**Press-linking robot with vacuum crossbar**

**Who needs it, and why**
Builders of press lines need a six-axis robot that lifts two bonnet panels, an outer and an inner, out of one press and lays them into the next. They fit it into their lines as a bought unit, complete with its tool.

**Performance**
- Payload 100 kg at the tool flange; reach 3,501 mm, from the middle of its foundation to the wrist's centre.
- The presses may stand at any bearing round it.
- A 90° swing at full stretch, with the tool, in 1.6 s.
- Repeats within ±0.1 mm at the flange.
- Panels up to 1.6 x 1.1 m and 5 kg each.
- The next die needs them at least 200 mm further apart; the change is made on the way, within 1 s.

**Space**
- The die's centre lies 1,200 mm inside the press; the robot's body stays outside.
- 3.2 m clear between the uprights, 500 mm open height.
- Robot and tool together under 1,700 kg, for customers' cranes.

**Duty and safety**
- Three shifts; cables and hoses last three years.
- Hall at 10 to 55 °C, with oil mist and scale; IP65.
- A power cut must not drop a panel.
- If one of its large axes overruns at full speed, the structure stays whole and the robot is repaired where it stands.

**Interfaces**
- Foundation: eight M24 anchors on a 1,072 mm circle, in four pairs a quarter turn apart, 16° within a pair.
- Tool flange ISO 9409-1-125-6-M10, so that customers can fit other tools.
- 400 V drives in a separate cabinet; air at 5 to 6 bar through a G1/2 port.

**Business**
- 300 a year, at a middle price: cost counts, but a stopped press line costs more.
- We machine and assemble heavy machinery, and buy castings and drives. Costly hard tooling doesn't pay at this volume, and one crew with a hall crane assembles.

---

## What the panels and the die space ask

The die's centre lies 1,200 mm inside the press, so the panels hang far from the wrist. I take 60 kg for tool and panels (an estimate). With the crossbar 1.45 m from the flange's axis, that is 60 x 9.81 x 1.45 = 853 N m on the wrist. The rated 100 kg at the flange is 981 N. At full stretch the shoulder carries an estimated 9,600 to 10,700 N m, and the inertia about the main axis is near 3,500 kg m².

## Decisions

**1. An articulated arm between the presses.** A shuttle serves only presses that face each other. A gantry would need a 7 m bridge to cover a 3.5 m radius, and would stand over the dies. The arm has 750 mm from A1 to A2, a 1,350 mm link and a 1,400 mm forearm set 41 mm low: 750 + 1,350 + 1,400.6 = 3,501 mm.

**2. The boom stands square to the flange's axis.** A boom along that axis would put A6 level, and A6 could then no longer turn the panels in plan. Square to it, A6 stands upright and its drive carries no weight. The price is the lever on A5. Boom and crossbar are aluminium: a 100 x 4 tube, and a 100 x 80 box 2 m long. Carbon would droop less, but the droop is steady and can be taught out.

**3. Each half of the tooling slides 125 mm outward.** Only two spacings are needed, so an air cylinder does it. A servo axis would need its power taken through the wrist. Bore 32 with a 12 mm rod pulls 311 N at 5 bar (0.45 N/mm² x 691 mm², friction taken off). Bore 25 would pull only 185 N, and the hardest swing asks 260 N. Each half runs on one size 15 profile rail.

**4. Ten cups, each holding 170 N** (0.06 N/mm² on an effective 60 mm of its 65 mm mouth). Four hold the outer panel. Six surround the centre of gravity of the pierced inner one. Bistable valves on the forearm and in the ejectors keep their state without power.

**5. A gas-charged cylinder helps the shoulder.** Without it, A2 would need a drive twice the size. With the link level, 135 bar on 1,865 mm² pulls 25 kN on a 210 mm arm: 5,300 N m. Its crank asks 419 mm of stroke, and the cylinder has 442.

**6. Iron up to the elbow, aluminium beyond.** Base, column and link are ductile iron. The link sees only about 10 MPa, so stiffness decides, and iron is the stiffer. Forearm and wrist are A356, because every kilogram there loads A2 at more than a metre. The link stands beside the column and the forearm beside the link, so the arm folds past itself.

**7. The A4 and A5 motors sit behind the elbow.** There they offset a little of the forearm's weight. Two 800 mm shafts run forward, steadied in the forearm's mouth. The A6 motor is hollow and sits in the wrist housing, round the A5 shaft. Toothed belts in one arm of the fork carry A5 and A6 on.

**8. Cycloidal reducers on all axes.** Their own bearings carry the joints, helped on A5 by a ball bearing on the belt side of the fork. The large one on A1 is hollow, so every cable rises through a 100 mm bore.

| Axis | Needed, N m | Rated / peak, N m |
|---|---|---|
| A1 | 3,500 x 3.5 rad/s² = 12,250 | 4,880 / 12,250 |
| A2 | 4,300 to 5,400 after the cylinder | 5,310 / 15,740 |
| A3 | tool 60 x 9.81 x 2.85 = 1,680; arm about 1,500 | 4,400 / 11,000 |
| A4 | 874, as for A5 | 1,100 / 2,750 |
| A5 | 60 x 9.81 x 1.485 = 874 | 984 / 1,574 |
| A6 | 0 upright, 853 on its side; in the hardest swing, with the crossbar 3.50 + 1.45 = 4.95 m out, 60 x 3.5 x 4.95 x 1.45 = 1,507 | 595 / 1,587 |

A1 to A3 share one motor size, and A4 and A5 another, which keeps spares few.

**9. Stops that fold.** A rubber buffer alone can't take kilojoules. Each buffer on A1 to A3 sits in a mild steel cup that crushes over 0.6 of its depth. On A1 that is 110 kN x 64 mm = 7.0 kJ, against 6.5 kJ in the arm and rotor. A1 turns ±185°, more than once round, so its stop trails: a lug takes a dog along to the cup. All of it but the lug comes out through a door in the drum, on two M20 screws.

**10. One hose crossing for each wrist axis.** The conduit winds round A4 and draws up to 400 mm from a sprung reserve under a hood. An open loop follows A5. A rotary union takes two air lines and the fieldbus over A6.

## Making 300 a year

- **Large castings:** sand cast in core packages, stress-relieved, bored on the portal mill and drilled in jigs. Seats carry machining stock.
- **Forearm, wrist and boom-adapter castings:** sand cast round cores, turned or milled.
- **Shafts, cartridges, pins, hubs:** turned. Long shafts start as ground bar.
- **Sheet covers, sheet brackets, carriages:** laser-cut, some folded or rolled.
- **Clamps, blocks, thick plates:** mostly milled.
- **Tool tubes and arms:** sawn from stock.
- **Hood:** vacuum-formed on a single tool.
- **Cups:** compression-moulded, 3,000 a year.
- **Bought:** reducers, motors, bearings, belts, accumulators, guides, valves, ejectors, rotary union, energy chains.

## Assembly and service

1. With the column on its back, fit the A1 reducer, lug, base, trailing stop, drum and cable tube.
2. Stand it up; add the A1 motor, connector box, A2 drive and link.
3. Pin on the counterbalance.
4. Join the forearm, with its A3 drive, to the link.
5. Fit the rear motors and shafts, extension, wrist housing, A6 motor on its carrier, and A4 reducer.
6. Add the fork with its hollow shaft, then the inner shaft, cartridges, swing housing, belts and covers.
7. Fit the hose deck and lay the harness.
8. Mount union, adapter, boom, crossbar, carriages, rails and cups; set the cups on sample panels.
9. Close the drum's door, the hatch and the connector box, and fit the hood.

The tool comes off whole, since a key reaches the six flange screws through the boom. A hatch opens onto the A6 motor's plugs.

## Check against the brief

| Target | Verdict |
|---|---|
| Reach 3,501 mm | Met |
| 100 kg at the flange | To be tested. Within every peak torque, but held level at full stretch A2 may pass its rated torque. If weighing bears that out, the cylinder needs more gas: 5% carries another 265 N m |
| Any bearing | Met: 370° in all |
| 90° in 1.6 s | Met by estimate: 1.57/1.83 + 1.83/3.5 = 1.4 s. That takes A1's whole peak torque and brings A6 within 5% of its own, on estimated weights, so the finished arm and tool must be weighed. At 3 rad/s² A1 has 17% in hand: 1.57/1.83 + 1.83/3 = 1.47 s. If they are heavier, 2.5 rad/s² still does: 1.57/1.83 + 1.83/2.5 = 1.59 s |
| ±0.1 mm | To be tested; there is no encoder on the output side |
| Panels 1.6 x 1.1 m, 5 kg | Not met yet. Four cups hold 680 N against 49 N of weight, but at full stretch and speed the swing also pulls a panel outward with 5 x 1.83² x 4.95 = 83 N and, as it starts to brake, across that with 5 x 3.5 x 4.95 = 87 N. Together that is 120 N, on oily sheet, where friction holds about 0.1 x 631 = 63 N. The cups need cleated soles, slip-tested in the hardest swing |
| 200 mm spread within 1 s | To be tested in the hardest swing. Each half's 125 mm takes 0.5 s at 250 mm/s. In that swing the half with six cups, an estimated 15 kg with its panel, pulls along the bar with 15 x 3.5 x 4.95 = 260 N, against the cylinder's 0.45 x 691 = 311 N |
| 1,200 mm into the press | Met: 1,450 mm less about 190 for the wrist and its hoses |
| 3.2 m between uprights | Met: 2.78 m over the rails, spread |
| 500 mm open height | Met with the tool level: about 420 mm from panel edge to highest hose |
| Under 1,700 kg | Met: budget 1,320 kg; a fuller estimate nears 1,480 |
| Cables and hoses, three years | Not met yet. The conduit's loop at the wrist bends too tightly, as told below; once it is eased, all must be tested |
| 10 to 55 °C, IP65 | To be tested. The counterbalance reaches 297 bar in a quick stroke at 55 °C. Its cylinder is rated for 400, above its rupture disc's 390: that and the squeeze of the tie rods load the 10 mm wall to about 190 MPa, 54% of its yield. Each cylinder is proof-tested at 600 bar, before its accumulators go on and with a blind plug in the disc's place. Motor ratings usually hold up to 40 °C, so the maker must give the torque at 55 |
| Power cut | Not met yet. All suction valves hold their state, so the panels stay up while there is air. If the air fails too, non-return valves in the ejectors, which leave the blow-off free, shut the vacuum in, but leaks at the cups let it fade. Each vacuum line needs a reservoir, its size to be worked out from that leak and the time to bridge, and then tested |
| Overrun | Not met yet. If A3 overruns as it folds, the boom can strike the robot, so its stop must move in, as told below; then all three axes must be tested in a drop rig. A1's cup has only 8% in hand, on an estimated inertia, and must be 10 mm longer, for 7.7 kJ. A drive that still pushes isn't in these sums, so its power must be cut at the end of its range. A3's cup takes 43 kN x 43 mm = 1.85 kJ against 1.55. One 10 mm shorter would take 1.6, too thin a margin; the longer one costs A3 3° of travel at each end |
| Anchors, flange, supplies | Met: eight 25 mm holes on a 1,072 mm circle, 16° within a pair; six M10 on 125 mm; 400 V motors and a G1/2 air unit |
| Middle price | Not costed; castings and drives must be priced before release |

**Trade-offs, and what they leave open:**

- 100 kg at the crossbar would ask 1,460 N m of A5, over its rating. The full payload holds only near the flange.
- Tipped more than about 44°, the tool takes A6 over its rated torque.
- If the cylinder loses its gas, A2 works above its rated torque, though under its peak, so the robot must be stopped and the cylinder refilled. Its 60 N m brake holds the arm alone, with 30% in hand for wear and for the estimate: 1.3 x 10,700 / 240 = 58 N m.
- The conduit's loop at the wrist bends to roughly 70 to 100 mm at the ends of the ranges. It is the likeliest to miss three years: a longer loop or less travel must bring the bend within the makers' limits. At the elbow, clamps turned forward round the loops to 200 mm, but the motor cables twist 137° a metre, to be checked against their maker's limit.
- The boom meets the robot before A5 and A6 reach their ends, and with A3 fully folded, so those ranges are limited in the controller. That doesn't hold in an overrun: A3's stop must move in until the boom stays clear, and A5 and A6 need safety-rated limits.
- A4 and A6 have no hard stop. An overrun of A4 would tear its conduit, so it needs a safety-rated limit in the controller.

**Open points, not yet in the model that follows:**

- Holding up its release: vacuum reserve, suction soles, the conduit's loop at the wrist, A1's longer cup, A3's stop.

design.py (build123d, millimetres) builds the pieces and their assembly, and ends with product, the parts list, where each made piece names the folder of its shop programs. Its other words: bodies: what moves as one, the first standing still; joins: how the copies of a body hold; joints: a tree, each at 0 in the pose drawn; stops: copies that meet at the end of a range; loops: pins that close a linkage; couples: gears, screws, belts and cables; followers: pushed along until they touch; springs: their two ends; order: each copy with the way it comes from, and how far; show: about six seconds of the product at work; stands: false if it is held, hung or bolted down; mounted: what a wall, door or bench holds; pushed: stays until it is moved on; yearly: how many are made in a year; spec: the ratings, loads, sizes and flows of such a product; drives: what moves each axis; tools: tool points with their payload; harnesses: wires and cables with their ends, holds and runs, cut to length. Part 1 of 7:

FILE: design.py
"""Six-axis press-linking robot (100 kg, 3,501 mm) with a boom, a vacuum crossbar and two bonnet panels."""

import math
from collections import defaultdict, namedtuple
from contextlib import contextmanager
from functools import cache

from build123d import *


# ---------------------------------------------------------------- axes and frames
# In each frame x runs forward or along the link, and y toward the side of the A2 and A3 motors.
A2_AHEAD, A2_HEIGHT, LINK_LENGTH, ARM_LENGTH, ARM_DROP, HAND_LENGTH = 750, 820, 1350, 1400, 41, 230
LINK_LEAN, ARM_PITCH, TOOL_PITCH = 32, 38, 7.5
BOX_BEARING = -48
BOOM_REACH, BOOM_DROP = 1450, 90
A2_ANGLE, A3_ANGLE, A5_ANGLE = LINK_LEAN - 90, 90 - LINK_LEAN + ARM_PITCH, 90 + TOOL_PITCH - ARM_PITCH

COLUMN = Rot(0, 0, -90)
BASE = COLUMN * Rot(0, 0, BOX_BEARING)
LINK = COLUMN * Pos(A2_AHEAD, 0, A2_HEIGHT) * Rot(0, A2_ANGLE, 0)
ARM = LINK * Pos(LINK_LENGTH, 0, 0) * Rot(0, A3_ANGLE, 0)
WRIST = ARM * Pos(ARM_LENGTH, 0, -ARM_DROP)
SWING = WRIST * Rot(0, A5_ANGLE, 0)
TOOL = SWING * Pos(HAND_LENGTH, 0, 0) * Rot(0, -90, 0)
BAR = TOOL * Pos(BOOM_REACH, 0, -BOOM_DROP)

WAYS = {"+x": (1, 0, 0), "-x": (-1, 0, 0), "+y": (0, 1, 0), "-y": (0, -1, 0), "+z": (0, 0, 1), "-z": (0, 0, -1)}


def on(way, x=0, y=0, z=0):
    """The plane through a point that faces that way."""
    return Plane((x, y, z), x_dir=(0, 1, 0) if way[1] == "x" else (1, 0, 0), z_dir=WAYS[way])


def on_a2(way, y):
    return on(way, A2_AHEAD, y, A2_HEIGHT)


def on_a4(way, x, above=0):
    return on(way, x, 0, above - ARM_DROP)


def polar(r, degrees):
    return r * math.cos(math.radians(degrees)), r * math.sin(math.radians(degrees))


def ring(pcd, count, phase=0.5):
    """Points of a bolt circle."""
    return [polar(pcd / 2, (k + phase) * 360 / count) for k in range(count)]


def corners(u, v):
    return [(u, v), (-u, v), (-u, -v), (u, -v)]


# ---------------------------------------------------------------- standard sizes
PITCH = {3: 0.5, 4: 0.7, 5: 0.8, 6: 1, 8: 1.25, 10: 1.5, 12: 1.75, 16: 2, 20: 2.5, 24: 3}
FINE = {8: 1, 10: 1, 16: 1.5, 20: 1.5}  # pitches of the ports for oil, gas and air: DIN 3852-1
CLEAR = {3: 3.4, 4: 4.5, 5: 5.5, 6: 6.6, 8: 9, 10: 11, 12: 13.5, 16: 17.5, 20: 22, 24: 25}
SLIP, TIGHT, K5 = 0.06, 0.03, 0.01  # play of a pilot, and interference of a press fit and of a bearing seat, all on the shaft
BEARINGS = {"6001": (12, 17.1, 28, 8), "6004": (20, 27, 42, 12), "6804": (20, 23.8, 32, 7), "61911": (55, 64, 80, 13), "SL045010": (50, 61, 80, 40)}  # bore, race, outside, width
HOUSED = {name: d - (0.02 if d < 50 else 0.03) for name, (_, _, d, _) in BEARINGS.items()}  # their seats, bored to N7
KEYS = {12: (4, 4, 2.5), 20: (6, 4, 2.5), 32: (10, 8, 5), 40: (12, 8, 5), 140: (20, 8, 5)}  # by shaft: width, height, depth in the shaft; DIN 6885 (low form on 20), but for the A1 input gear's own key
KEY_LENGTH, DRAFT, GRIP_RING = 16, 2, 1.75
# The keyed gears are under 1 per mille tight. They slip on at 150 C (1.5 per mille), below their tempering heat, and their hubs then carry 130 MPa at most.
GEAR_BORES = {12: 12, 20: 19.99, 32: 31.97, 40: 39.97, 140: 139.92}
NEEDLE_SEAT, NEEDLE_WIDTH, DOWEL, DOWEL_LENGTH = 15.98, 10, 8, 20  # needle bearing HK 1210; ISO 2338
# Aluminium lets a bearing go when it is warm, so the 6004s that locate the A4 and A6 shafts stand between a shoulder and a retaining ring.
BORE_RING, BORE_GROOVE = 1.75, (44.5, BEARINGS["6004"][3], BEARINGS["6004"][3] + 1.85)  # DIN 472, 42 x 1.75; its groove: diameter, and from and to above the shoulder
# Mastering: the pin of a gauge cartridge reaches across each joint, and the probe presses it 5 further, into a notch of the next link.
GAUGE_LONG, GAUGE_SHORT, GAUGE_SHEET, GAUGE_SCREWS, A4_GAUGE_REACH, HAND_GAUGE_REACH = 47, 13, 5, [(0, -7), (0, 7)], 76, 19
Seat = namedtuple("Seat", "at d high boss", defaults=(0,))  # a machined face or bore: all within d and up to high above the plane goes, but for a spigot

# ---------------------------------------------------------------- bought drives
# A reducer's output face is z = 0. flange: from and to; ring and bolts: pitch circle, count and thread in case and carrier.
Reducer = namedtuple("Reducer", "name d body carrier length flange sink ring bolts sun ratio torque kg input_kg")
RV_A1 = Reducer("A1", 570, 470, 380, 140, (70, 110), 0, (520, 16, 16), (320, 16, 16), 140, 49, 4900, 150, 7)
RV_A2 = Reducer("A2", 470, 380, 310, 140, (45, 125), 40, (425, 16, 16), (240, 16, 16), 48, 240, 7000, 122, 1.9)
RV_A3 = Reducer("A3", 370, 300, 240, 130, (40, 80), 14, (336, 16, 12), (180, 12, 16), 48, 220, 4400, 66, 2.8)
RV_A4 = Reducer("A4", 226, 190, 150, 75, (12, 35), 0, (208, 24, 8), (100, 10, 10), 40, 45, 1100, 14, 0.6)
RV_HAND = Reducer("Hand", 188, 156, 120, 70, (38, 55), 0, (172, 16, 8), (102, 12, 8), 28, 121, 1000, 9.3, 0.3)
CASE_NOTCHES = {RV_A2: ("+y", 23), RV_A3: ("-y", 20), RV_HAND: ("-y", 9)}  # side and height; they mark A2 at -90 degrees, A3 at +90 and A5 at 0
A1_DRAIN = (0, -112)  # an oil way runs down through the A1 reducer here
Motor = namedtuple("Motor", "name square length flange pilot pcd screw shaft shaft_length torque peak amps kg")
MAIN_MOTOR = Motor("Main", 192, 260, 16, 180, 215, 12, 32, 58, 27, 80, 16, 24)
WRIST_MOTOR = Motor("Wrist", 126, 230, 12, 110, 130, 8, 20, 40, 10, 30, 7, 11)
HOLLOW_MOTOR = Motor("Hollow", 116, 150, 14, 60, 84, 6, 20, 45, 6, 18, 5, 6)
SOCKET_NECK = 90  # brings the hollow motor's angled sockets back to the hatch
MITRE_MODULE, MITRE_TEETH, MITRE_FRONT, MITRE_BACK = 2, 24, 17, 38  # faces measured from the cone's apex
PULLEY_D, PULLEY_TEETH, PULLEY_WIDTH, BELT_WIDTH, BELT_BACK = 68.2, 22, 18, 16, 2  # AT10
BELT_TORQUE = 16  # N m, the amplifiers' limit on A5 and A6; eleven teeth in mesh carry 56 at rest, 24 at 3,600 rpm and 21 at 4,640

# ---------------------------------------------------------------- hard stops
# A polyurethane buffer takes a touch at jog speed. It sits in the mouth of a mild steel cup, which folds over 0.6 of its depth in an overrun and is then renewed.
# Stretched out with the tool, at full speed, A1 brings 5.9 kJ, A2 3.2 and A3 0.95, and their rotors about 0.6 more each.
# A 40 x 4 wall folds at 110 kN (160 at its peak) and a 25 x 2.5 wall at 43 (64): the cups take 7.0, 4.2 and 1.85 kJ, within 14, 10 and 13 degrees.
CrushCup = namedtuple("CrushCup", "d wall length floor screw buffer")
A1_CUP, A2_CUP, A3_CUP = CrushCup(40, 4, 112, 6, 8, 8), CrushCup(40, 4, 70, 6, 8, 8), CrushCup(25, 2.5, 76, 4, 6, 6)
CUP_LEAN, BUFFER_PLUG = 15, 6  # on A2 and A3 the cups lean toward the axis, so that the lug meets them squarely in the middle of their stroke

# ---------------------------------------------------------------- base
A1_FACE, PEDESTAL_UNDER, FOOT_TOP, SHELF_TOP = 210, 178, 33, 20
BASE_PROFILE = [(501, 3), (498, 72), (481, 74), (480, 101), (470, 108), (226, 192), (219, 217), (49, 217), (51, 174), (195, 174), (215, 184), (466, 97), (480, 3)]
FOOT_BEARINGS = (45, 135, 225, 315)
ANCHORS = [polar(536, a + s) for a in FOOT_BEARINGS for s in (-8, 8)]
DRUM_SHEET, DRUM_PAINT, DRUM_SCREW_Z, DRUM_PADS = 2, 0.12, 88, (-75, -35, 45, 135)
DRUM_FOOT, DRUM_LEAN, DRUM_SLANT = (491.4, 76), 12.5, 293  # inside face
# A door that laps over the drum's ends uncovers the A1 stop and the mastering post
DRUM_ARC, DOOR_ARC, DOOR_SCREWS = (-88, 152), (148, 276), [(a, z) for a in (150, 274) for z in (105, 220, 335)]
DRUM_PAD, DRUM_PAD_ARC = [(476, 70), (492.7, 70), (487.1, 95), (476, 101)], 5  # the drum stands clear of the casting on four pads
TUBE_D, TUBE_BORE, TUBE_TOP, TUBE_SCREWS = 110, 100, 436, ring(132, 4)
TUBE_PROFILE = [(TUBE_BORE / 2 + 5, 170), (74, 170), (74, PEDESTAL_UNDER), ((TUBE_D - SLIP) / 2, PEDESTAL_UNDER), ((TUBE_D - SLIP) / 2, TUBE_TOP), (TUBE_BORE / 2 + 2, TUBE_TOP), (TUBE_BORE / 2, TUBE_TOP - 4), (TUBE_BORE / 2, 177)]
BOX_X, BOX_DEEP, BOX_WIDE, BOX_HIGH, BOX_SHEET = 635, 220, 380, 200, 2.5
COWL_TOP, COWL_SCREWS, CABLE_WINDOW = 236, [(u, v + 115) for u, v in corners(150, 35)], [(-130, 10), (130, 10), (130, 130), (-130, 130)]
BOX_SCREWS = [(u - 46, v) for u, v in corners(30, 125)]
BOX_SOCKETS = {"data": (110, 50, 16), "air": (120, 128, 20), "bus": (-120, 50, 16), "drain": (-155, 50, 20)}  # y, z, panel hole
POWER_AT, POWER_CUTOUT, POWER_SCREWS = on("+x", BOX_DEEP / 2, 10, 56), corners(56, 17.5), corners(65, 16)  # heavy-duty connector, size 24B
# The socket's open back lies in a sealed housing, which the cables leave by a gland
SOCKET_HOUSING, SOCKET_ROOM, SOCKET_SEAL, SOCKET_DEEP, SOCKET_FLOOR = corners(78, 46), corners(59, 38), (72.5, 42), 70, 5
BASE_EARTH, SPARE_PORT, LID_LIP, LIP_SCREWS = (-30, 75), (-85, 50), 32, [(-165, 187), (165, 187)]
AIR_UNIT, AIR_UNIT_SCREWS, AIR_OUTLET = Plane((-10, BOX_WIDE / 2 + BOX_SHEET, 140), x_dir=(-1, 0, 0), z_dir=(0, 1, 0)), [(-62, 36), (62, 36)], on("-x", -84, 0, 32)
LID_FRONT = BOX_DEEP / 2 + BOX_SHEET + 0.1
BOX_KERB, BOX_BACK, LID_RISE, LID_SCREW_X, LID_SCREW_Z, CLINCH_HOLE = 40, 168, 7, 85, 26, 6.4
BASE_HOLDERS = {"floor": on("-z", 330, 24, 110), "air floor": on("-z", 330, -42, 110)}
# A1 turns more than once round, so its stop trails: a lug on the column takes a dog along to a buffer, which it meets at 186 degrees.
# 160 kN bends the lug's tongue to 240 MPa and the dog's finger to 290, and shears each M20 with 330; the whole stop comes off with those two screws
TRAIL_TURN, TRAIL_SCREWS, TRAIL_SOLE, TRAIL_HIGH, TRAIL_SLOT = 22.5, [(24, -278), (24, 278)], 10, 48, 56
TRAIL_AT, SOLE_SCREWS = Plane(Rot(0, 0, TRAIL_TURN) * Pos(-324, 0, 190)), corners(43, 135) + corners(43, 195)
TRAIL_OUTLINE = [(50, -300), (50, 300), (-10, 300), (-50, 250), (-50, -250), (-10, -300)]
DOG_LONG, DOG_WIDE, DOG_FOOT, DOG_HIGH, DOG_FINGER, DOG_TRAVEL = 100, 72, 16, 52, corners(20, 18), 86
TRAIL_END = DOG_LONG / 2 + DOG_TRAVEL + A1_CUP.buffer + A1_CUP.length
TRAIL_CUPS = [on("+y", 0, -TRAIL_END, 31), on("-y", 0, TRAIL_END, 31)]
LUG_THICK, LUG_BEARING, LUG_TONGUE = 25, TRAIL_TURN - 45, [(260, -53), (360, -20), (360, 20), (260, 53)]
A1_GAUGE, A1_GAUGE_Z, POST_FOOT = polar(375, -100), 402, 165
POST_LENGTH = A1_GAUGE_Z - GAUGE_LONG - 1 - POST_FOOT
BASE_SEATS = {
    "stop": [Seat(on("+z", *TRAIL_AT.from_local_coords(p)), 72, 5) for p in TRAIL_SCREWS] + [Seat(on("+z", *A1_GAUGE, POST_FOOT), 44, 5)],
    "feet": [Seat(on("-z", *polar(520, a), 0), 250, 3) for a in FOOT_BEARINGS],
    "under": [Seat(on("-z", z=PEDESTAL_UNDER), 370, 5)] + [Seat(at, 50, 5) for at in BASE_HOLDERS.values()],
    "top": [Seat(on("+z", z=A1_FACE + 4), 450, 5), Seat(on("+z", z=A1_FACE), RV_A1.carrier, 5), Seat(on("+z", z=PEDESTAL_UNDER - 1), TUBE_D, 34)],
    "anchors": [Seat(on("+z", x, y, FOOT_TOP), 50, 5) for x, y in ANCHORS],
    "shelf": [Seat(on("+z", BOX_X + u, v, SHELF_TOP), 50, 4) for u, v in (*BOX_SCREWS, BASE_EARTH)]}

# ---------------------------------------------------------------- column
PLATE_TOP, A1_MOTOR_FACE, A1_RING_FACE = 402, 425, A1_FACE + RV_A1.flange[1]
A1_MODULE, A1_PINION_TEETH, A1_WHEEL_TEETH, A1_GEAR_Z, A1_GEAR_WIDTH = 3, 20, 90, 368, 28
A1_OFFSET = A1_MODULE * (A1_PINION_TEETH + A1_WHEEL_TEETH) / 2
PLATE_PROFILE = [(0, 428), (225, 428), (255, 400), (468, 397), (480, 388), (479, 372), (462, 370), (450, 385), (282, 385), (278, 317), (231, 317), (231, 361), (256, 366), (256, 382), (222, 402), (0, 402)]
LEG_ROWS = [(-306, 296, 356, 388, 630, 5), (-230, 276, 358, 388, 700, 5), (100, 190, 358, 388, 850, 5), (380, 66, 358, 416, 992, 5), (560, 70, 350, 500, 1052, 5), (790, 90, 276, 576, 1056, 5)]
RECESS_AT = Plane((A2_AHEAD, 332, A2_HEIGHT), x_dir=(0, 0, 1), z_dir=(*polar(1, 72), 0))  # the motor's recess opens 18 degrees toward the front
BARREL_PROFILE, BARREL_CAP = [(0, 77), (256, 77), (264, 86), (268, 460), (0, 460)], [(0, -400), (420, -400), (420, -180), (222, -6), (208, 0), (0, 0)]
RECESS_PROFILE = [(0, 40), (186, 40), (186, 95), (86, 95), (86, 123), (238, 123), (254, 138), (258, 520), (0, 520)]
RECESS_CAP = [(0, -420), (420, -420), (420, -194), (214, -13), (185, -12), (185, 40), (0, 40)]
# The barrel's nose runs down to the plate in flat facets: their corners on the plate, and where they meet the barrel.
CHIN = {388: [(200, 190), (330, 56), (464, 56), (446, 150), (390, 266), (280, 358), (160, 356)], 600: [(200, 190), (420, 70), (888, 82), (872, 214), (790, 320), (480, 358), (160, 356)]}
CHIN_ROOM = {403: [(210, 204), (346, 70), (468, 70), (452, 148), (398, 256), (286, 346), (172, 344)], 586: [(210, 204), (420, 84), (832, 94), (818, 208), (744, 307), (462, 345), (172, 344)]}
RISER_PAD = on("-z", A2_AHEAD + 44, 108, A2_HEIGHT - 296)  # a flat under the nose, from which the reducer's ring is fed
COLUMN_WALL = 10
A2_FACE, A2_MOTOR_FACE = -45, 120
A2_RING_FACE = A2_FACE + RV_A2.flange[1]
PIVOT_X, PIVOT_Z, BALANCER_Y, PIN_FACE, PIN_D, PIN_DEPTH = -250, 820, -286, -258, 50, 70
PYLON_SOLE, PYLON_SOLE_FROM, PYLON_SOLE_ARC = [(274, 322), (284, 322), (304, 356), (390, 361), (392, 389), (274, 389)], 186, 64
BUFFER_R, BUFFER_BEARING, BUFFER_CORE, BUFFER_PIN, BUFFER_DEPTH = 285, 159, 48, 50, 60
BUFFER_HEAD, STOP_HEAD = (68, 50, 26, 29), (44, 28, 16, 14)  # heads of the A2 and A3 stop pins: diameter, height, flats from the middle, height of the cups
A2_BUFFER = on("-y", A2_AHEAD + polar(BUFFER_R, BUFFER_BEARING)[0], 5, A2_HEIGHT + polar(BUFFER_R, BUFFER_BEARING)[1])
POCKET_AT, POCKET_SCREWS = on("+y", 270, 364, 505), [(-140, 0), (0, 0), (140, 0)]
POCKET_LENGTH, POCKET_WIDE, POCKET_HIGH, POCKET_WALL, POCKET_RISE, POCKET_PLATE = 840, 200, 120, 4, 90, 10
# A crane lifts the folded robot by M16 hoist rings in the barrel's pad and in the pylon; a sling through the pocket only steadies it.
CROWN, CROWN_SCREWS = on("+z", A2_AHEAD, 112, A2_HEIGHT + 274), [(u, v + 66) for u, v in corners(32, 28)]
PYLON_EYE = on("+z", PIVOT_X, PIN_FACE + 28, PIVOT_Z + 60)
PLATE_HOLDERS = {"front": (540, -100), "side": (95, 560), "rear": (-440, 110), "inner": (405, -70)}
NECK_HOLDER = on("-y", 150, 90, 660)
COLUMN_EARTH = on("+z", 270, 45, PLATE_TOP)
LEG_PAD, LEG_PAD_OUTLINE, LEG_BOLT = on("+y", 216, 350, 750), corners(48, 36), on("+z", -225, 336, 726)
RDC_AT, RDC_LONG, RDC_WIDE, RDC_HIGH = Plane((*polar(362, -56), PLATE_TOP), x_dir=(*polar(1, -146), 0), z_dir=(0, 0, 1)), 230, 162, 75
RDC_WALL, RDC_FLOOR, RDC_LID, RDC_INLET = 8, 5, 5, on("-x", -RDC_LONG / 2, 0, 42)
RDC_SEAL, RDC_CORD, RDC_GROOVE, RDC_GROOVE_WIDE = 3.75, 3, 2, 3.5  # the seal's middle lies that far outside the hollow; the lid squeezes the cord by a third
RDC_SCREWS, BOARD_HOLES, BOARD_SIZE, BOARD_SHIFT, STANDOFF = corners(95, 70), corners(45, 55), (100, 120), 34, 12
COLUMN_SEATS = {
    "under": [Seat(on("-z", z=A1_RING_FACE), 590, 4), Seat(on("-z", z=A1_FACE + RV_A1.length + 3), RV_A1.body, 34)],
    "top": [Seat(on("+z", 0, -A1_OFFSET, A1_MOTOR_FACE), 270, 5), Seat(on("+z", 0, -A1_OFFSET, 401), MAIN_MOTOR.pilot, 25), Seat(on("+z", z=411), 130, 18), Seat(on("+z", z=401), 116, 11)],
    "bosses": [Seat(on("+z", *A1_GAUGE, A1_GAUGE_Z), 34, 5), Seat(PYLON_EYE, 50, 5)],
    "pads": [Seat(NECK_HOLDER, 50, 5), Seat(COLUMN_EARTH, 34, 5), Seat(LEG_BOLT, 40, 5)] + [Seat(on("+z", x, y, PLATE_TOP), 50, 5) for x, y in PLATE_HOLDERS.values()] + [Seat(on("+z", *RDC_AT.from_local_coords(p)), 30, 5) for p in RDC_SCREWS],
    "link side": [Seat(on_a2("-y", A2_RING_FACE), 476, 80), Seat(on_a2("-y", A2_FACE + RV_A2.length + 3), RV_A2.body, 19), Seat(on_a2("-y", A2_MOTOR_FACE + 4), MAIN_MOTOR.pilot, 27), Seat(A2_BUFFER, 94, 5),
                  Seat(A2_BUFFER.offset(-BUFFER_DEPTH - 2), BUFFER_PIN, BUFFER_DEPTH + 3)],
    "pivot": [Seat(on("-y", PIVOT_X, PIN_FACE, PIVOT_Z), 130, 5), Seat(on("-y", PIVOT_X, PIN_FACE + PIN_DEPTH + 2, PIVOT_Z), PIN_D, PIN_DEPTH + 3)],
    "motor side": [Seat(on_a2("+y", A2_MOTOR_FACE), 262, 5)],
    "pocket": [Seat(on("+y", *POCKET_AT.from_local_coords(p)), 50, 5) for p in POCKET_SCREWS]}

# ---------------------------------------------------------------- link arm
# The inner flank is nearly flat, and meets the front in a crease. Rows: x; y of the outer side at the rear, of the inner flank's crown; z of front and rear; y of the outer side at the front, of the crease.
LINK_ROWS = [(-222, -112, -58, -40, 40, -112, -62), (-200, -124, -54, -105, 105, -126, -62), (-150, -144, -52, -166, 166, -152, -68), (-80, -176, -50, -208, 208, -204, -78), (0, -208, -48, -222, 222, -296, -88),
             (120, -284, -48, -220, 224, -336, -102), (250, -332, -58, -208, 216, -342, -118), (420, -338, -80, -190, 198, -340, -140), (620, -335, -110, -172, 178, -335, -164), (850, -328, -144, -156, 160, -328, -180),
             (1100, -314, -156, -156, 156, -314, -182), (1250, -282, -158, -170, 170, -280, -172), (1532, -242, -158, -178, 178, -242, -164)]
LINK_CORNERS = [(0.03, 0.015), (0.35, 0.6), (0.25, 0.1), (0.3, 0.2), (0.1, 0.2)]  # from the crease round by the rear: how much of the side before and after each corner is rounded
LINK_WALL, LINK_NOSE, CRANK = 10, 182, 215
A3_FACE, A3_MOTOR_FACE, HUB_WALL, LINK_COVER_FACE = -185, 80, 30, -288
A3_RING_FACE = A3_FACE + RV_A3.flange[1]
LOWER_HUB = [(0, 0), (232, 0), (236, -6), (236, -48), (228, -62), (196, -104), (0, -104)]
UPPER_HUB = [(0, -145), (192, -145), (196, -150), (196, -196), (188, -232), (168, -268), (142, -291), (0, -291)]
STOP_LUGS, STOP_LUG = ((16.5, -1), (-108.5, 1)), [(200, 0), (302, 0), (302, 38), (200, 84)]  # on the lower hub: bearing of the face that strikes, and the side of its back
LINK_COVER_D, LINK_COVER_SHEET, LINK_COVER_SCREWS, SWIVEL_HIGH = 272, 3, ring(252, 6), 48
LINK_HOLDERS, LINK_HOLDER_FACE = (430, 1100), -344
# Two clamps are closed on the harness before it is drawn into the link, and then screwed to its wall from outside
LINK_CLAMPS, CLAMP_WALL = {"shank": on("-y", 540, -343), "head": on("-y", 980, -329)}, 24
A3_BUFFER, A3_LUGS, HUB_FLOOR, HUB_SPACER = on("+y", LINK_LENGTH - 224, -148), (-1.5, 36.5), on("-y", y=A2_FACE - HUB_WALL), 85
STOP_D, STOP_DEPTH, LINK_EARTH = 30, 40, (0, -70)
LINK_GAUGES = [on("-x", -RV_A2.body / 2 - 1 - GAUGE_LONG, A2_FACE + CASE_NOTCHES[RV_A2][1]), on("+x", LINK_LENGTH + RV_A3.body / 2 + 1 + GAUGE_LONG, A3_FACE + CASE_NOTCHES[RV_A3][1])]
LINK_SEATS = {
    "lower hub": [Seat(on("+y", y=-3), 480, 4), Seat(on("+y", y=A2_FACE + 4), RV_A2.body + 8, 39), Seat(on("+y", y=A2_FACE), RV_A2.carrier, 5)],
    "upper hub": [Seat(on("+y", LINK_LENGTH, -148), 400, 4), Seat(on("+y", LINK_LENGTH, A3_FACE + 4), RV_A3.body + 8, 34), Seat(on("+y", LINK_LENGTH, A3_FACE), RV_A3.carrier, 5), Seat(A3_BUFFER, 54, 6),
                  Seat(A3_BUFFER.offset(-STOP_DEPTH - 2), STOP_D, STOP_DEPTH + 3)],
    "lower recess": [Seat(HUB_FLOOR, 310, 5), Seat(on("-y", 0, PIN_FACE, CRANK), 120, 5), Seat(on("-y", 0, PIN_FACE + PIN_DEPTH + 2, CRANK), PIN_D, PIN_DEPTH + 3)],
    "upper recess": [Seat(on("-y", LINK_LENGTH, LINK_COVER_FACE), 300, 12), Seat(on("-y", LINK_LENGTH, A3_FACE - HUB_WALL), 216, 5)],
    "pads": [Seat(on("-y", x, LINK_HOLDER_FACE), 50, 5) for x in LINK_HOLDERS] + [Seat(at, 30, 5) for at in (*LINK_GAUGES, *LINK_CLAMPS.values())]}

# ---------------------------------------------------------------- counterbalance
# Two 0.95 l vessels are charged to 90 bar. Oil on the rod's side of the piston (1,865 mm2) stands at 100 bar with the link upright,
# 135 with it level and 184 at +70 degrees; a quick stroke (exponent 1.6) takes that to 265 bar, and to 297 in a hall at 55 C.
# The rupture disc opens at 390, so the cylinder is made for 400. Its proof test at 600 pulls each tie rod with 47 kN; they are drawn to 50.
# Level, it pulls 25 kN on a 210 mm arm and so carries 5,300 of A2's 9,600 N m; the drive is left 4,300.
CYLINDER_BORE, CYLINDER_D, CYLINDER_FROM, CYLINDER_LENGTH, ROD_D = 60, 80, 80, 490, 35
GLAND_FROM, GLAND_LENGTH, GLAND_WIDE, GLAND_HIGH, VESSEL_OFFSET = CYLINDER_FROM + CYLINDER_LENGTH, 75, 100, 254, 106
GLAND_ROOM, GLAND_LAND, GUIDE_D, GUIDE_FROM, GUIDE_LENGTH, WIPER_D, WIPER_WIDTH = 32, 35.3, 39, 53, 15, 47, 7
ROD_SEAL, PISTON_SEAL = (45, 37, 48), (50, 22, 35)  # both seals snap into closed grooves, 1 longer than themselves: diameter, from and to
EYE_D, EYE_WIDTH, EYE_GAP, ROD_EYE_REACH, ROD_LENGTH, TIE_RODS, TIE_ROD = 112, 40, 8, 95, 560, corners(36, 36), 595
PISTON_LENGTH, PISTON_SOCKET, PISTON_GROOVE = 36, 12, (39, 39.3, 42.7)  # behind the rod's end, and over it; the O-ring's groove: diameter, from and to

# ---------------------------------------------------------------- forearm
ARM_REAR, ARM_FRONT, EXTENSION_FRONT, A4_FACE = -200, 465, 640, 950
HOUSING_FRONT = A4_FACE - RV_A4.flange[1]
ARM_ROWS = [(-204, -82, 76, -126, 176, 5), (-100, -90, 76, -160, 180, 4.5), (0, -96, 76, -180, 180, 4), (150, -101, 84, -182, 156, 3.4), (300, -120, 116, -172, 106, 2.4), (395, -126, 126, -167, 85, 2), (430, -126, 126, -167, 85, 2)]
ARM_ROOM_ROWS = [(-178, -62, 60, -116, 160, 4), (0, -62, 60, -160, 164, 4), (170, -64, 72, -162, 134, 3.2), (215, -90, 80, -161, 120, 3), (300, -104, 103, -159, 93, 2.4), (395, -113, 113, -154, 72, 2), (438, -113, 113, -154, 72, 2)]
ARM_COLLAR_R, SPIGOT, ARM_BORE, HOUSING_BORE, INNER_FLANGE = 128, 5, 176, 116, 20
ARM_BOLTS, HOUSING_BOLTS = ring(200, 8), ring(160, 8)
# The M10 screws that carry the wrist are drawn to 42 kN. Hard washers on machined faces spread that to 106 MPa, half of what the castings bear
HARD_WASHER, FLANGE_STOCK, NECK_DOWELS = (10.5, 25, 4), 2, ring(132, 2, 0)
# The A4 shaft runs off the arm's axis, so steady plate, extension, housing and carrier are each clocked by a pin: its bearings lie within 0.15 of one line
ARM_DOWEL, HOUSING_DOWEL = [(100, 0)], [(80, 0)]
HATCH_AT, HATCH_WALL, HATCH_SHEET, HATCH_SCREWS = Plane((-114, 0, 88), x_dir=(0, 0, 1), z_dir=(-1, 0, 0)), 12, 3, corners(55, 36)  # a hand reaches the A6 motor's plugs here
SPUR_MODULE, TRANSFER_TEETH, A4_PINION_TEETH, A4_WHEEL_TEETH, SPUR_WIDTH = 2, 30, 17, 53, 18
A4_SHAFT_UP = SPUR_MODULE * (A4_PINION_TEETH + A4_WHEEL_TEETH) / 2
A4_MOTOR_UP = A4_SHAFT_UP + SPUR_MODULE * TRANSFER_TEETH
GEAR_HUB_D, GEAR_HUB = 32, 12  # the gear on the A4 motor has a hub, whose set screw keeps it in mesh
MOTOR_PLATE, MOTOR_PLATE_SIZE, GEAR_POCKET = 45, (146, 284), 28
MOTOR_PLATE_SCREWS = [(u, v) for u in (-62, 62) for v in (-22, A4_MOTOR_UP / 2, A4_MOTOR_UP + 22)]
MOTOR_PLATE_DOWELS = [(58, 10), (-58, A4_MOTOR_UP + 50)]
MOTOR_PLATE_PLUGS = [on("-x", -MOTOR_PLATE_SIZE[0] / 2, 108, 31), on("-y", 0, (A4_MOTOR_UP - MOTOR_PLATE_SIZE[1]) / 2, 31)]  # filler and drain
DRIVE_SHAFT, COUPLING, COUPLING_GRIP, FLAT_DEPTH, END_FLOAT, PILOT_PLAY, PILOT_LENGTH = 800, 60, 28, 1.5, 1, 0.05, 16
A4_SHAFT_FROM, A5_SHAFT_FROM, TRANSFER_X, A4_GEAR_X = ARM_REAR - 27, ARM_REAR - 1, ARM_REAR - 22, 840
A4_SEAT_DEEP, A4_SEAL_DEEP = 18, 26  # floors of the A4 shaft's rear bearing and of its seal
A4_SEAT = Seat(on_a4("-x", ARM_REAR + A4_SEAT_DEEP, A4_SHAFT_UP), HOUSED["6004"], A4_SEAT_DEEP + 1)
STEADY_X, STEADY_THICK, STEADY_DOWEL, STEADY_SCREWS = 447.5, 12, [(0, -76)], [(-20, -73), (20, -73)]  # it lies on a shoulder and a ledge
A4_FILLER_X, CARRIER_PIN = 856, (10, 25)  # a shoulder screw, ISO 7379
CARRIER_FROM, CARRIER_FLOOR, PINION_BEARING = 815, 22, 18
CARRIER_LENGTH = A4_FACE - RV_A4.length - CARRIER_FROM
CARRIER_PROFILE = [(HOLLOW_MOTOR.pilot / 2, 0), ((RV_A4.body - SLIP) / 2, 0), ((RV_A4.body - SLIP) / 2, CARRIER_LENGTH - 0.2), (91, CARRIER_LENGTH - 0.2), (91, CARRIER_FLOOR), (HOLLOW_MOTOR.pilot / 2, CARRIER_FLOOR)]
BRIDGE_LEGS, BRIDGE_SCREWS, BRIDGE_DOWELS = SPUR_WIDTH + 6, [(-31, 68), (31, 68)], [(-46, 57), (46, 57)]
BRIDGE_HIGH, BRIDGE_HALF = BRIDGE_LEGS + NEEDLE_WIDTH, [(21, 57), (40, 44), (58, 44), (58, 64), (25, 84)]
ARM_PLUGS = [on("+z", 0, -52, 186), on("-z", 0, -52, -186)]  # A3's filler and drain open behind the reducer's case
DECK, DECK_PADS = 196, (-140, 170)
DECK_SCREWS = [(x + u, 0) for x in DECK_PADS for u in (-20, 20)]
A6_CABLE_HOLE, GROMMET_FROM, GROMMET_LENGTH = (290, -58), 68, 36
ARM_EARTH = on("+z", 345, 0, 104)
EAR_HOLES = [(110, 182), (240, 148), (130, -198), (-150, -166)]  # the casting is bolted to the mill by four ears
ARM_SEATS = {
    "link side": [Seat(on("-y", y=A3_RING_FACE), 384, 5), Seat(on("-y", y=A3_FACE + RV_A3.length + 3), RV_A3.body, 54), Seat(on("-y", y=-42), 62, 11), Seat(on("-y", y=-28), 54, 15)],
    "motor side": [Seat(on("+y", y=A3_MOTOR_FACE), 274, 8), Seat(on("+y", y=54), MAIN_MOTOR.pilot, 27)],
    "top": [Seat(on("+z", x, 0, DECK), 100, 8) for x in DECK_PADS] + [Seat(on("+z", *A6_CABLE_HOLE, 55), 40, 60), Seat(ARM_EARTH, 34, 5)],
    "rear": [Seat(on_a4("-x", ARM_REAR, A4_MOTOR_UP / 2), 340, 8), A4_SEAT, Seat(on_a4("-x", ARM_REAR + A4_SEAL_DEEP, A4_SHAFT_UP), 35, 9),
             Seat(on_a4("-x", ARM_REAR + A4_SEAL_DEEP + 10, A4_SHAFT_UP), 26, 11), Seat(on_a4("-x", ARM_REAR + 10), 47, 11), Seat(on_a4("-x", ARM_REAR + 26), 40, 17)],
    "front": [Seat(on_a4("+x", ARM_FRONT), 270, 8), Seat(on_a4("+x", STEADY_X), ARM_BORE, ARM_FRONT - STEADY_X + 1)]}
EXTENSION_LENGTH, HOUSING_LENGTH = EXTENSION_FRONT - ARM_FRONT, HOUSING_FRONT - EXTENSION_FRONT
EXTENSION_BACK, HOUSING_BACK = ((d, INNER_FLANGE, INNER_FLANGE + 4) for d in (227, 188))  # the inner flanges are faced from behind: diameter, from and to
EXTENSION_SEATS = {
    "rear": [Seat(on("-z", z=-SPIGOT), 260, 4), Seat(on("-z"), 260, SPIGOT + 1, ARM_BORE - SLIP), Seat(on("-z", z=INNER_FLANGE + 6), 166, 32)],
    "front": [Seat(on("+z", z=EXTENSION_LENGTH), 260, 4), Seat(on("+z", z=EXTENSION_LENGTH - 24), HOUSING_BORE, 25)]}
HOUSING_SEATS = {
    "rear": [Seat(on("-z", z=-SPIGOT), 256, 4), Seat(on("-z"), 256, SPIGOT + 1, HOUSING_BORE - SLIP), Seat(on("-z", z=INNER_FLANGE + 6), 106, 32)],
    "front": [Seat(on("+z", z=HOUSING_LENGTH), 244, 4), Seat(on("+z", z=CARRIER_FROM - EXTENSION_FRONT), RV_A4.body, HOUSING_FRONT - CARRIER_FROM + 1)]}

# ---------------------------------------------------------------- wrist
NECK, NECK_WALL, CROTCH, FORK_LEFT, FORK_RIGHT, FORK_OUTSIDE = A4_FACE - ARM_LENGTH, 25, -215, -80, 100, 131
FORK_ROWS = [(-456, -102, 102, -102, 102, 2), (-420, -107, 107, -101, 101, 2.1), (-350, -122, 122, -97, 97, 2.8), (-280, -126, 129, -92, 92, 3.6), (-215, -126, 131, -86, 86, 4.5),
             (-125, -126, 130, -66, 66, 5), (-75, -126, 129, -66, 66, 5), (68, -126, 128, -68, 68, 5)]
FORK_ROOM_ROWS = [(-412, -60, 60, -60, 60, 2), (-385, -73, 88, -78, 78, 2.5), (-340, -74, 104, -80, 80, 3.2), (-280, -74, 110, -76, 76, 4), (-240, -74, 108, -72, 72, 4.5)]
A5_APEX, A6_APEX = -255, -335
CARTRIDGE_D, CARTRIDGE_FROM, CARTRIDGE_SEAT, CARTRIDGE_TO, CARTRIDGE_SCREWS = 55, 42, 94, 100, ring(66, 4)  # from the apex of its mitre gear
CARTRIDGE_R = HOUSED["6004"] / 2
CARTRIDGE_PROFILE = [(CARTRIDGE_R, CARTRIDGE_FROM), (CARTRIDGE_D / 2 - 0.01, CARTRIDGE_FROM), (CARTRIDGE_D / 2 - 0.01, CARTRIDGE_SEAT), (38, CARTRIDGE_SEAT), (38, CARTRIDGE_TO), (CARTRIDGE_R, CARTRIDGE_TO),
                     (CARTRIDGE_R, CARTRIDGE_TO - 12), (18.5, CARTRIDGE_TO - 12), (18.5, CARTRIDGE_FROM + 12), (CARTRIDGE_R, CARTRIDGE_FROM + 12)]
A6_PULLEY, A5_PULLEY, BELT_FACE, BELT_COVER, BELT_COVER_ROUND, BELT_POCKET_R = 107, 127, 128, 32, 12, 40
# Each belt runs over a flanged roller on an eccentric, which lifts it by 1 to 11 and so takes up 1 mm of its length
IDLER_X, IDLER_UP, IDLER_R, IDLER_THROW = {"A5": -120, "A6": -170}, 15, 25, 5
BELT_COVER_SCREWS = [(x, s * z) for x, z in ((30, 45), (-50, 53), (-150, 57), (-230, 54), (-295, 48)) for s in (1, -1)]
# The cover carries the cross shaft's outer bearing, so it is dowelled, and the A5 belt is tensioned through a port with the cover on
BELT_COVER_DOWELS, TENSION_PORT, TENSION_PORT_D = [(-10, 57), (-265, -50)], (IDLER_X["A5"], IDLER_UP), 34
CROTCH_SCREWS, CROTCH_PLUG, CROTCH_COVER, CROTCH_BORE, SHIM = ring(138, 6, 0), (-34, 20), 12, 126, 1
CROTCH_RADII, CROTCH_SINK = (30, 52), 6  # the cover lies flush in the round crotch
CROTCH_BEARING = A5_APEX + MITRE_BACK + SHIM - CROTCH  # the A5 mitre gear bears on it through the shim that sets the mesh
CROTCH_PROFILE = [(0, CROTCH_BEARING + 9), (11.5, CROTCH_BEARING + 9), (11.5, CROTCH_BEARING + 8), (HOUSED["6001"] / 2, CROTCH_BEARING + 8), (HOUSED["6001"] / 2, CROTCH_BEARING), (58, CROTCH_BEARING), (58, -SPIGOT),
                  ((CROTCH_BORE - SLIP) / 2, -SPIGOT), ((CROTCH_BORE - SLIP) / 2, 0), (75, 0), (75, CROTCH_COVER), (0, CROTCH_COVER)]
A5_BUFFERS, A5_BUFFER_HIGH = [(0, -52), (0, 52)], 33  # the swing housing meets them a degree beyond its range
CHEEK, CHEEK_BORE, CHEEK_FLANGE, CHEEK_SCREWS = FORK_OUTSIDE - FORK_RIGHT, 132, 12, ring(148, 16)
A5_HUB_PROFILE = [(0, 0), (RV_HAND.carrier / 2, 0), (RV_HAND.carrier / 2, -2.5), ((CHEEK_BORE - SLIP) / 2, -2.5), ((CHEEK_BORE - SLIP) / 2, CHEEK - CHEEK_FLANGE), (82, CHEEK - CHEEK_FLANGE), (82, CHEEK), (0, CHEEK)]
ROUND_COVER_SCREWS = ring(108, 4, 0)
ROUND_COVER_PROFILE = [(0, 0), (84, 0), (84, 4), (79, 7), (0, 7)]
DEFLECTOR_POSTS, DEFLECTOR_OUT = (-352, 47), 55
WRIST_CLAMP, WRIST_CLAMP_LONG, BRACKET_SCREWS, BRACKET_SHEET = (20, -84), 110, [(-24, -50), (6, -50)], 5  # the conduit ends on the belt cover, under the deflector
NECK_FLOOR, SPOT_FACE = on("+x", NECK + NECK_WALL), 25.5
NECK_SEAT = Seat(on("-x", NECK + NECK_WALL - 2), HOUSED["6004"], NECK_WALL - 1)  # of the A6 shaft's bearing
FORK_PLUGS = [on("+z", -297, 0, 91), on("-z", -297, 0, -91)]  # filler and drain of the fork's mitre gears
FORK_SCREWS = [on("+z", -297, -34, 90), on("+z", -297, 34, 90), on("+y", -116, 127, 12)]
FORK_PAD, FORK_PAD_OUTLINE = on("+z", -260, 0, 88), corners(12, 36)  # a recess for the rating plate
FORK_SEATS = {
    "neck": [Seat(on("-x", NECK - 3), 220, 8), Seat(on("-x", NECK), RV_A4.carrier, 4), NECK_SEAT],
    "belt side": [Seat(on("-y", x, -52), CARTRIDGE_D, 44) for x in (0, A5_APEX, A6_APEX)],
    "cover side": [Seat(on("+y", y=FORK_OUTSIDE), 190, 8), Seat(on("+y", y=FORK_OUTSIDE - CHEEK_FLANGE), 165, CHEEK_FLANGE + 1), Seat(on("+y", y=FORK_RIGHT - 1), CHEEK_BORE, CHEEK - CHEEK_FLANGE + 2)],
    "crotch": [Seat(on("+x", CROTCH), 151, 30), Seat(on("+x", CROTCH - 28), CROTCH_BORE, 29)]}
A6_FACE = 200
A5_RING_FACE, A6_RING_FACE = FORK_RIGHT - RV_HAND.flange[1], A6_FACE - RV_HAND.flange[1]
SWING_BARREL = [(0, -81), (62, -81), (80, -72), (91, -52), (95, -20), (95, 48), (0, 48)]
SWING_NOSE = [(0, 30), (70, 30), (73, 84), (77, 98), (84, 107), (100, 126), (103, 134), (103, 186), (101, 192), (0, 192)]
# Two plugs a quarter turn apart open into the A5 reducer's room and two into A6's. Turned to the side, either shows the level; turned down, it drains
SWING_PLUGS = [(on("-z", z=-91), 18), (on("-x", -91), 18), (on("-z", 113, 0, -80), 42), (on("-y", 113, -80), 42)]  # and the wall's thickness
SWING_SEATS = {
    "reducer side": [Seat(on("+y", y=A5_RING_FACE), 194, 36), Seat(on("+y", y=FORK_RIGHT - RV_HAND.length - 1), RV_HAND.body, 17)],
    "bearing side": [Seat(on("-y", y=FORK_LEFT + 2), 150, 5), Seat(on("-y", y=-53), HOUSED["61911"], 26), Seat(on("-y", y=-36), 72, 18)],
    "nose": [Seat(on("+x", 189), 214, 5), Seat(on("+x", A6_RING_FACE), RV_HAND.d + 2, 45), Seat(on("+x", A6_FACE - RV_HAND.length - 2), RV_HAND.body, 18), Seat(on("+x", CARTRIDGE_SEAT), 80, 35), Seat(on("+x", 66), CARTRIDGE_D, 29)]}
FLANGE_LENGTH, FLANGE_BOLTS, FLANGE_DOWEL, FLANGE_PILOT = HAND_LENGTH - A6_FACE, ring(125, 6, 0), (0, 62.5), 80  # ISO 9409-1-125-6-M10
FLANGE_PROFILE = [(0, 0), (RV_HAND.carrier / 2, 0), (RV_HAND.carrier / 2, -2), (80, -2), (80, -9), (93, -9), (93, 12), (80, 12), (80, FLANGE_LENGTH), (FLANGE_PILOT / 2, FLANGE_LENGTH), (FLANGE_PILOT / 2, FLANGE_LENGTH - 8), (0, FLANGE_LENGTH - 8)]
# Seats of the gauge brackets on wrist housing, fork and swing housing; x points across the joint.
A4_GAUGE = Plane((114, 0, HOUSING_LENGTH - 31), x_dir=(0, 0, 1), z_dir=(1, 0, 0))
A5_GAUGE = Plane((0, FORK_RIGHT - CASE_NOTCHES[RV_HAND][1] + HAND_GAUGE_REACH, -88), x_dir=(0, -1, 0), z_dir=(0, 0, -1))
A6_GAUGE = on("+y", 180, 102)
FORK_SEATS["gauge"] = [Seat(A5_GAUGE.shift_origin(A5_GAUGE.from_local_coords((10, 0))), 50, 6)]
SWING_SEATS["reducer side"].append(Seat(A6_GAUGE, 44, 6))
STAY_PAD, STAY_SCREWS = on("-y", 166, -108), [(0, -10), (0, 10)]
SWING_SEATS["bearing side"].append(Seat(STAY_PAD, 46, 6))

# ---------------------------------------------------------------- dress pack
HOOD_FRONT, HOOD_CENTRE, HOOD_R, HOOD_HIGH, HOOD_WALL, HOOD_DRAFT, DECK_SHEET = 405, (-400, 125), 245, 119, 4.2, 3, 5
HOOD_POSTS, HOOD_EAR = [(388, 125), (388, 343)], (HOOD_CENTRE[0] - HOOD_R - 16, HOOD_CENTRE[1])
HOOD_SIDE, HOOD_WINDOW, HOOD_SEAM, SEAM_WIDE = on("+y", y=HOOD_CENTRE[1] + HOOD_R), [(u + 335, v - 58) for u, v in corners(35, 38)], [(-90, -102), (280, -102)], 6  # v runs downward
CONDUIT, BASE_CONDUIT, THIN_CONDUIT, SMALL_CONDUIT, SLIDE_BORE = 70, 57, 46, 32, 80
DECK_HOLDERS, TRUMPET = {"inlet": (375, 286), "guide": (510, -16), "tail": (-250, 180)}, 170

# A spring over the conduit, between the trumpet and a sliding collar on two rods, draws the slack back into the hood with 75 to 240 N
COLLAR_X, COLLAR_LONG, COLLAR_STROKE, COLLAR_RODS, COLLAR_BOLT = -330, 40, 400, [(-68, -27), (-68, 27)], 58
GUIDE_ROD_D, ROD_BLOCK, ROD_SOCKET, ROD_BLOCK_SCREWS = 12, 30, 12, (7, 23)
GUIDE_ROD = COLLAR_LONG + COLLAR_STROKE + 2 * ROD_SOCKET
SPRING_D, SPRING_WIRE, SPRING_COILS, SPRING_FREE = 94, 5.6, 35, 900
SPRING_FITTED = DECK_HOLDERS["guide"][0] - TRUMPET / 2 - COLLAR_X - COLLAR_LONG
BAND_X, BAND_WIDTH, BAND_WALL, BAND_TOP, BAND_SCREW_Y = 425, 36, 8, 70, 150.5
BAND_PIN = on_a4("+z", BAND_X, ARM_COLLAR_R + BAND_WALL - 1)  # the screw that keeps the band from turning
WING_SHEET, LIMITER_D, LIMITER_FLANGE = 8, 12, 1.2
VALVE_PLATE = [(255, 128), (262, 228), (585, 362), (860, 398), (890, 318), (475, 128)]
OUTRIGGER_PLATE = [(284, -232), (450, -232), (450, -168), (400, -168), (360, -184), (284, -184)]
VALVE_PLATE_SCREWS, OUTRIGGER_SCREWS = [(BAND_X, 180), (BAND_X, 225)], [(BAND_X - 9, -182), (BAND_X + 9, -182)]
VALVES_AT, JUNCTION_AT = Pos(715, 322, BAND_TOP + WING_SHEET) * Rot(0, 0, 14), Pos(335, 180, BAND_TOP + WING_SHEET)

# ---------------------------------------------------------------- tool
ADAPTER_REAR, ADAPTER_FRONT, ADAPTER_FLANGE, BOOM_D, BOOM_WALL = -125, 85, 20, 100, 4
BOOM_BOLTS, ADAPTER_CAP_SCREWS = (-20, 20), ring(124, 4)
FLANGE_WASHER = (10.5, 20, 2)  # ISO 7089, 300 HV: it keeps the head of each flange screw from sinking into the casting
ROOT_REAR, ROOT_FRONT, BOOM_LAP, GLUE = -68, 372, 50, 0.2
ROOT_BORE, HEAD_LAP, LAP_SPOT, LAP_SINK = 70, 40, 17, 0.8  # an upright M8 on spot faces goes through the middle of each bonded lap
ROOT_PROFILE = [(ROOT_BORE / 2, ROOT_REAR), ((BOOM_D - SLIP) / 2, ROOT_REAR), ((BOOM_D - SLIP) / 2, ADAPTER_FRONT), (65, ADAPTER_FRONT), (BOOM_D / 2, ROOT_FRONT), ((BOOM_D - GLUE) / 2 - BOOM_WALL, ROOT_FRONT),
                ((BOOM_D - GLUE) / 2 - BOOM_WALL, ROOT_FRONT + BOOM_LAP), (ROOT_BORE / 2, ROOT_FRONT + BOOM_LAP)]
# Air and fieldbus cross A6 in a rotary union. Its rotor is clamped between flange and adapter, and repeats the face of ISO 9409-1; a plate on the swing housing holds its stator.
UNION_WEB, UNION_R, UNION_SEAL_R, UNION_TOP, UNION_PORT_FACE, UNION_OUTLET_FACE = 10, 116, 92, 17, 134, 60
UNION_INLETS = {name: on("-y", x, -UNION_PORT_FACE, 8) for name, x in (("left", -20), ("bus", 0), ("right", 20))}
UNION_OUTLETS = {name: on("+x", UNION_OUTLET_FACE, y, z) for name, y, z in (("left", -100, -26), ("right", -82, -26), ("bus", -91, -44))}
STAY_SHEET, UNION_SCREWS = 5, [(-16, 28), (16, 28)]
ADAPTER_FACE, ADAPTER_CAP = on("+z", z=-UNION_WEB), 3
ADAPTER_SEATS = {
    "flange": [Seat(ADAPTER_FACE.offset(6), 190, 6), Seat(ADAPTER_FACE, 190, 7, FLANGE_PILOT - SLIP)],
    "front": [Seat(on("+x", ADAPTER_FRONT, 0, -BOOM_DROP), 156, 8), Seat(on("+x", -20, 0, -BOOM_DROP), BOOM_D, 106)],
    "rear": [Seat(on("-x", ADAPTER_REAR, 0, -BOOM_DROP), 170, 8), Seat(on("-x", -19, 0, -BOOM_DROP), BOOM_D, 107)],
    "left": [Seat(on("+y", x, 66, -BOOM_DROP), 32, 10) for x in BOOM_BOLTS],
    "right": [Seat(on("-y", x, -66, -BOOM_DROP), 32, 10) for x in BOOM_BOLTS]}
SADDLES, SADDLE_OUT, SADDLE_BORE = {"root": 440, "boom": 850, "head": 1260}, BOOM_D / 2 + 22, 23
BAR_HALF, BAR_WIDE, BAR_HIGH, BAR_WALL = 1000, 100, 80, 3
HEAD_PLATE, HEAD_BOLTS, MANIFOLD_PLATE = 18, corners(72, 20), 15
BOOM_LENGTH = BOOM_REACH - BAR_WIDE / 2 - HEAD_PLATE - ROOT_FRONT
LAP_BOLTS = (BOOM_LAP / 2, BOOM_LENGTH - HEAD_LAP / 2)  # along the tube
EJECTOR_Y, EJECTOR_HALF, EJECTOR_MODULES, NODE_SCREWS = 106, 76, (-54, -18, 18, 54), [(-21, -28), (21, -28)]
EJECTOR_SCREWS = [(x, -30) for x in EJECTOR_MODULES] + [(-36, 30), (36, 30)]
RAIL_D, RAIL_OUT, RAIL_FROM, RAIL_TO, RAIL_HOLDERS, HOLDER_SCREWS = 40, 135, 360, 1263, (312, 868), (-52, -24)
# Side shift: each half of the tooling hangs on a carriage under the bar, which an air cylinder draws outward to part the panels.
# On its pieces x runs outward from the bar's middle, and y forward.
SHIFT = 125
TRACK_FROM, TRACK_TO, GUIDE_SIZE, GUIDE_HIGH, GUIDE_SINK = 280, 980, 15, 24, 5.3  # profile rail, size 15, ISO 12090-1
GUIDE_SCREWS, NUT_STRIP = [(x, 0) for x in range(TRACK_FROM + 20, TRACK_TO, 60)], (16, 8)
RUNNERS, RUNNER_SCREWS = (360, 805), corners(15, 19)
CARRIAGE_SHEET, CARRIAGE_TOP, SPINE, YOKE, YOKE_REACH = 8, -BAR_HIGH / 2 - GUIDE_HIGH, 36, 20, 124  # spine and yokes: half widths
CARRIAGE_UNDER = CARRIAGE_TOP - CARRIAGE_SHEET
SHIFT_BORE, SHIFT_ROD, SHIFT_PISTON, SHIFT_CAP, SHIFT_SQUARE, SHIFT_SLEEVES, AIR_BAR = 32, 12, 21, 22, 38, (44, 8), (5, 6)
SHIFT_EYE, SHIFT_EYE_WIDE, SHIFT_FROM, HANGER_SHEET, HANGER_BOLTS, SHIFT_SCREWS = 460, 14, 644, 8, (-13, 13), (-13, 13)
SHIFT_TO, SHIFT_OUT, SHIFT_Z = SHIFT_FROM + SHIFT_PISTON + SHIFT, BAR_WIDE / 2 + HANGER_SHEET + SHIFT_SQUARE / 2, CARRIAGE_UNDER - SHIFT_EYE_WIDE / 2
HANGERS = (SHIFT_FROM - SHIFT_CAP / 2, SHIFT_TO + SHIFT_CAP / 2)
DUCT_FROM, DUCT_TO, DUCT_HALF, DUCT_HIGH, DUCT_WALL, DUCT_BAY, DUCT_SCREWS = 195, 880, 46, 16, 2, 27, GUIDE_SCREWS[::3]
END_SHEET, END_FRAME_SCREWS, TRAY_SCREWS = 3, GUIDE_SCREWS[-2:], [(RAIL_HOLDERS[1] + u, v) for u, v in corners(11, 30)]
END_FRAME = [(886, -48), (1060, -48), (1116, -22), (1116, 24), (1162, 24), (1162, 54), (1000, 54), (980, 48), (886, 48)]
CHAIN_TRAY = [(848, -48), (1060, -48), (1185, -24), (1185, 24), (1060, 48), (848, 48)]
CHAIN_GUARD = [(888, -10), (990, -26), (1185, -26), (1185, 26), (990, 26), (888, 10)]
CHAIN_FROM, CHAIN_END, CHAIN_END_HIGH, CHAIN_BEND, CHAIN_HIGH, CHAIN_WIDE, CHAIN_LINK, CHAIN_BAY = 1035, 30, 20, 1120, 19, 40, 30, 11  # a bay for hose lies on each side of the middle web
CHAIN_SEAT, CHAIN_SCREWS = BAR_HIGH / 2 + END_SHEET, [(CHAIN_FROM - 23, 0), (CHAIN_FROM - 7, 0)]
CHAIN_R = (CHAIN_SEAT + CHAIN_HIGH - CARRIAGE_UNDER) / 2
CUP_HOSE, TEE_UP, TEE_ARM, TEE_ASIDE, FEED_TEE, FEED_LEAN = 8, 34, 21, 20, 905, 70
CUP_ARM_D, STEM_D, STEM_LENGTH, CUP_HIGH, CLAMP_WIDTH = 25, 16, 72, 20, 24
Clamp = namedtuple("Clamp", "bore r bolt lug")  # bolt: from the tube's axis; lug: height above the slit
RAIL_CLAMP, ARM_CLAMP, STEM_CLAMP = Clamp(RAIL_D, 26, 35, 10), Clamp(CUP_ARM_D, 18, 22, 16), Clamp(STEM_D, 13, 21, 8)
CUP_ARMS = {"Long cup arm": 445, "Middle cup arm": 375, "Short cup arm": 305}
# Each cup: front or rear rail, place along it, pitch and yaw of its arm, the arm, the stem's side, depth of the lip below the crossbar,
# and how far the arm is drawn back through its clamp. Every lip lies clear of the panels' creases and steps.
CUPS = [(1, -772, 21, -20, "Short cup arm", 1, 232), (1, -706, 26, 30, "Short cup arm", -1, 229), (1, -470, 19, 4, "Middle cup arm", 1, 232, 22),
        (1, 470, 17, -18, "Long cup arm", -1, 248), (1, 680, 17, -27, "Long cup arm", 1, 248), (1, 750, 15, -8, "Middle cup arm", -1, 220),
        (1, 950, 18, 16, "Long cup arm", -1, 248), (-1, 1060, 21, -10, "Middle cup arm", -1, 248), (-1, -720, 21, -2, "Short cup arm", -1, 230),
        (-1, 440, 17, 10, "Long cup arm", -1, 248)]  # the last puts the inner panel's centre of gravity well inside its cups
CUP_PROFILE = [(32.5, 0), (35, 0), (35, 1.5), (28, 8), (14, 13), (11, CUP_HIGH), (6, CUP_HIGH), (6, 9), (12, 9), (26, 5)]
PANEL_SHEET = 1.1
OUTER_PANEL = [(688, -1084), (742, -990), (754, -892), (692, -630), (642, -345), (550, -210), (478, -106), (390, -120), (-32, -126), (-470, -110), (-642, -345), (-754, -900), (-690, -1090), (-239, -1150), (256, -1125)]
OUTER_CREASE, OUTER_SPLAY, OUTER_FALL, OUTER_RIDGE = 424, 0.31, 0.5, (170, 11)  # the crease at the nose, its spread and the slope beyond it; half width and height of the middle ridge
INNER_PANEL = [(704, 82), (773, 150), (811, 240), (784, 585), (777, 804), (775, 913), (681, 1015), (600, 1100), (443, 1110), (124, 1128), (-330, 1180), (-604, 1178), (-720, 900), (-740, 260), (-640, 180), (-127, 188), (323, 144)]
INNER_RIM, INNER_FRAME, INNER_FIELD = -268, -248, -220
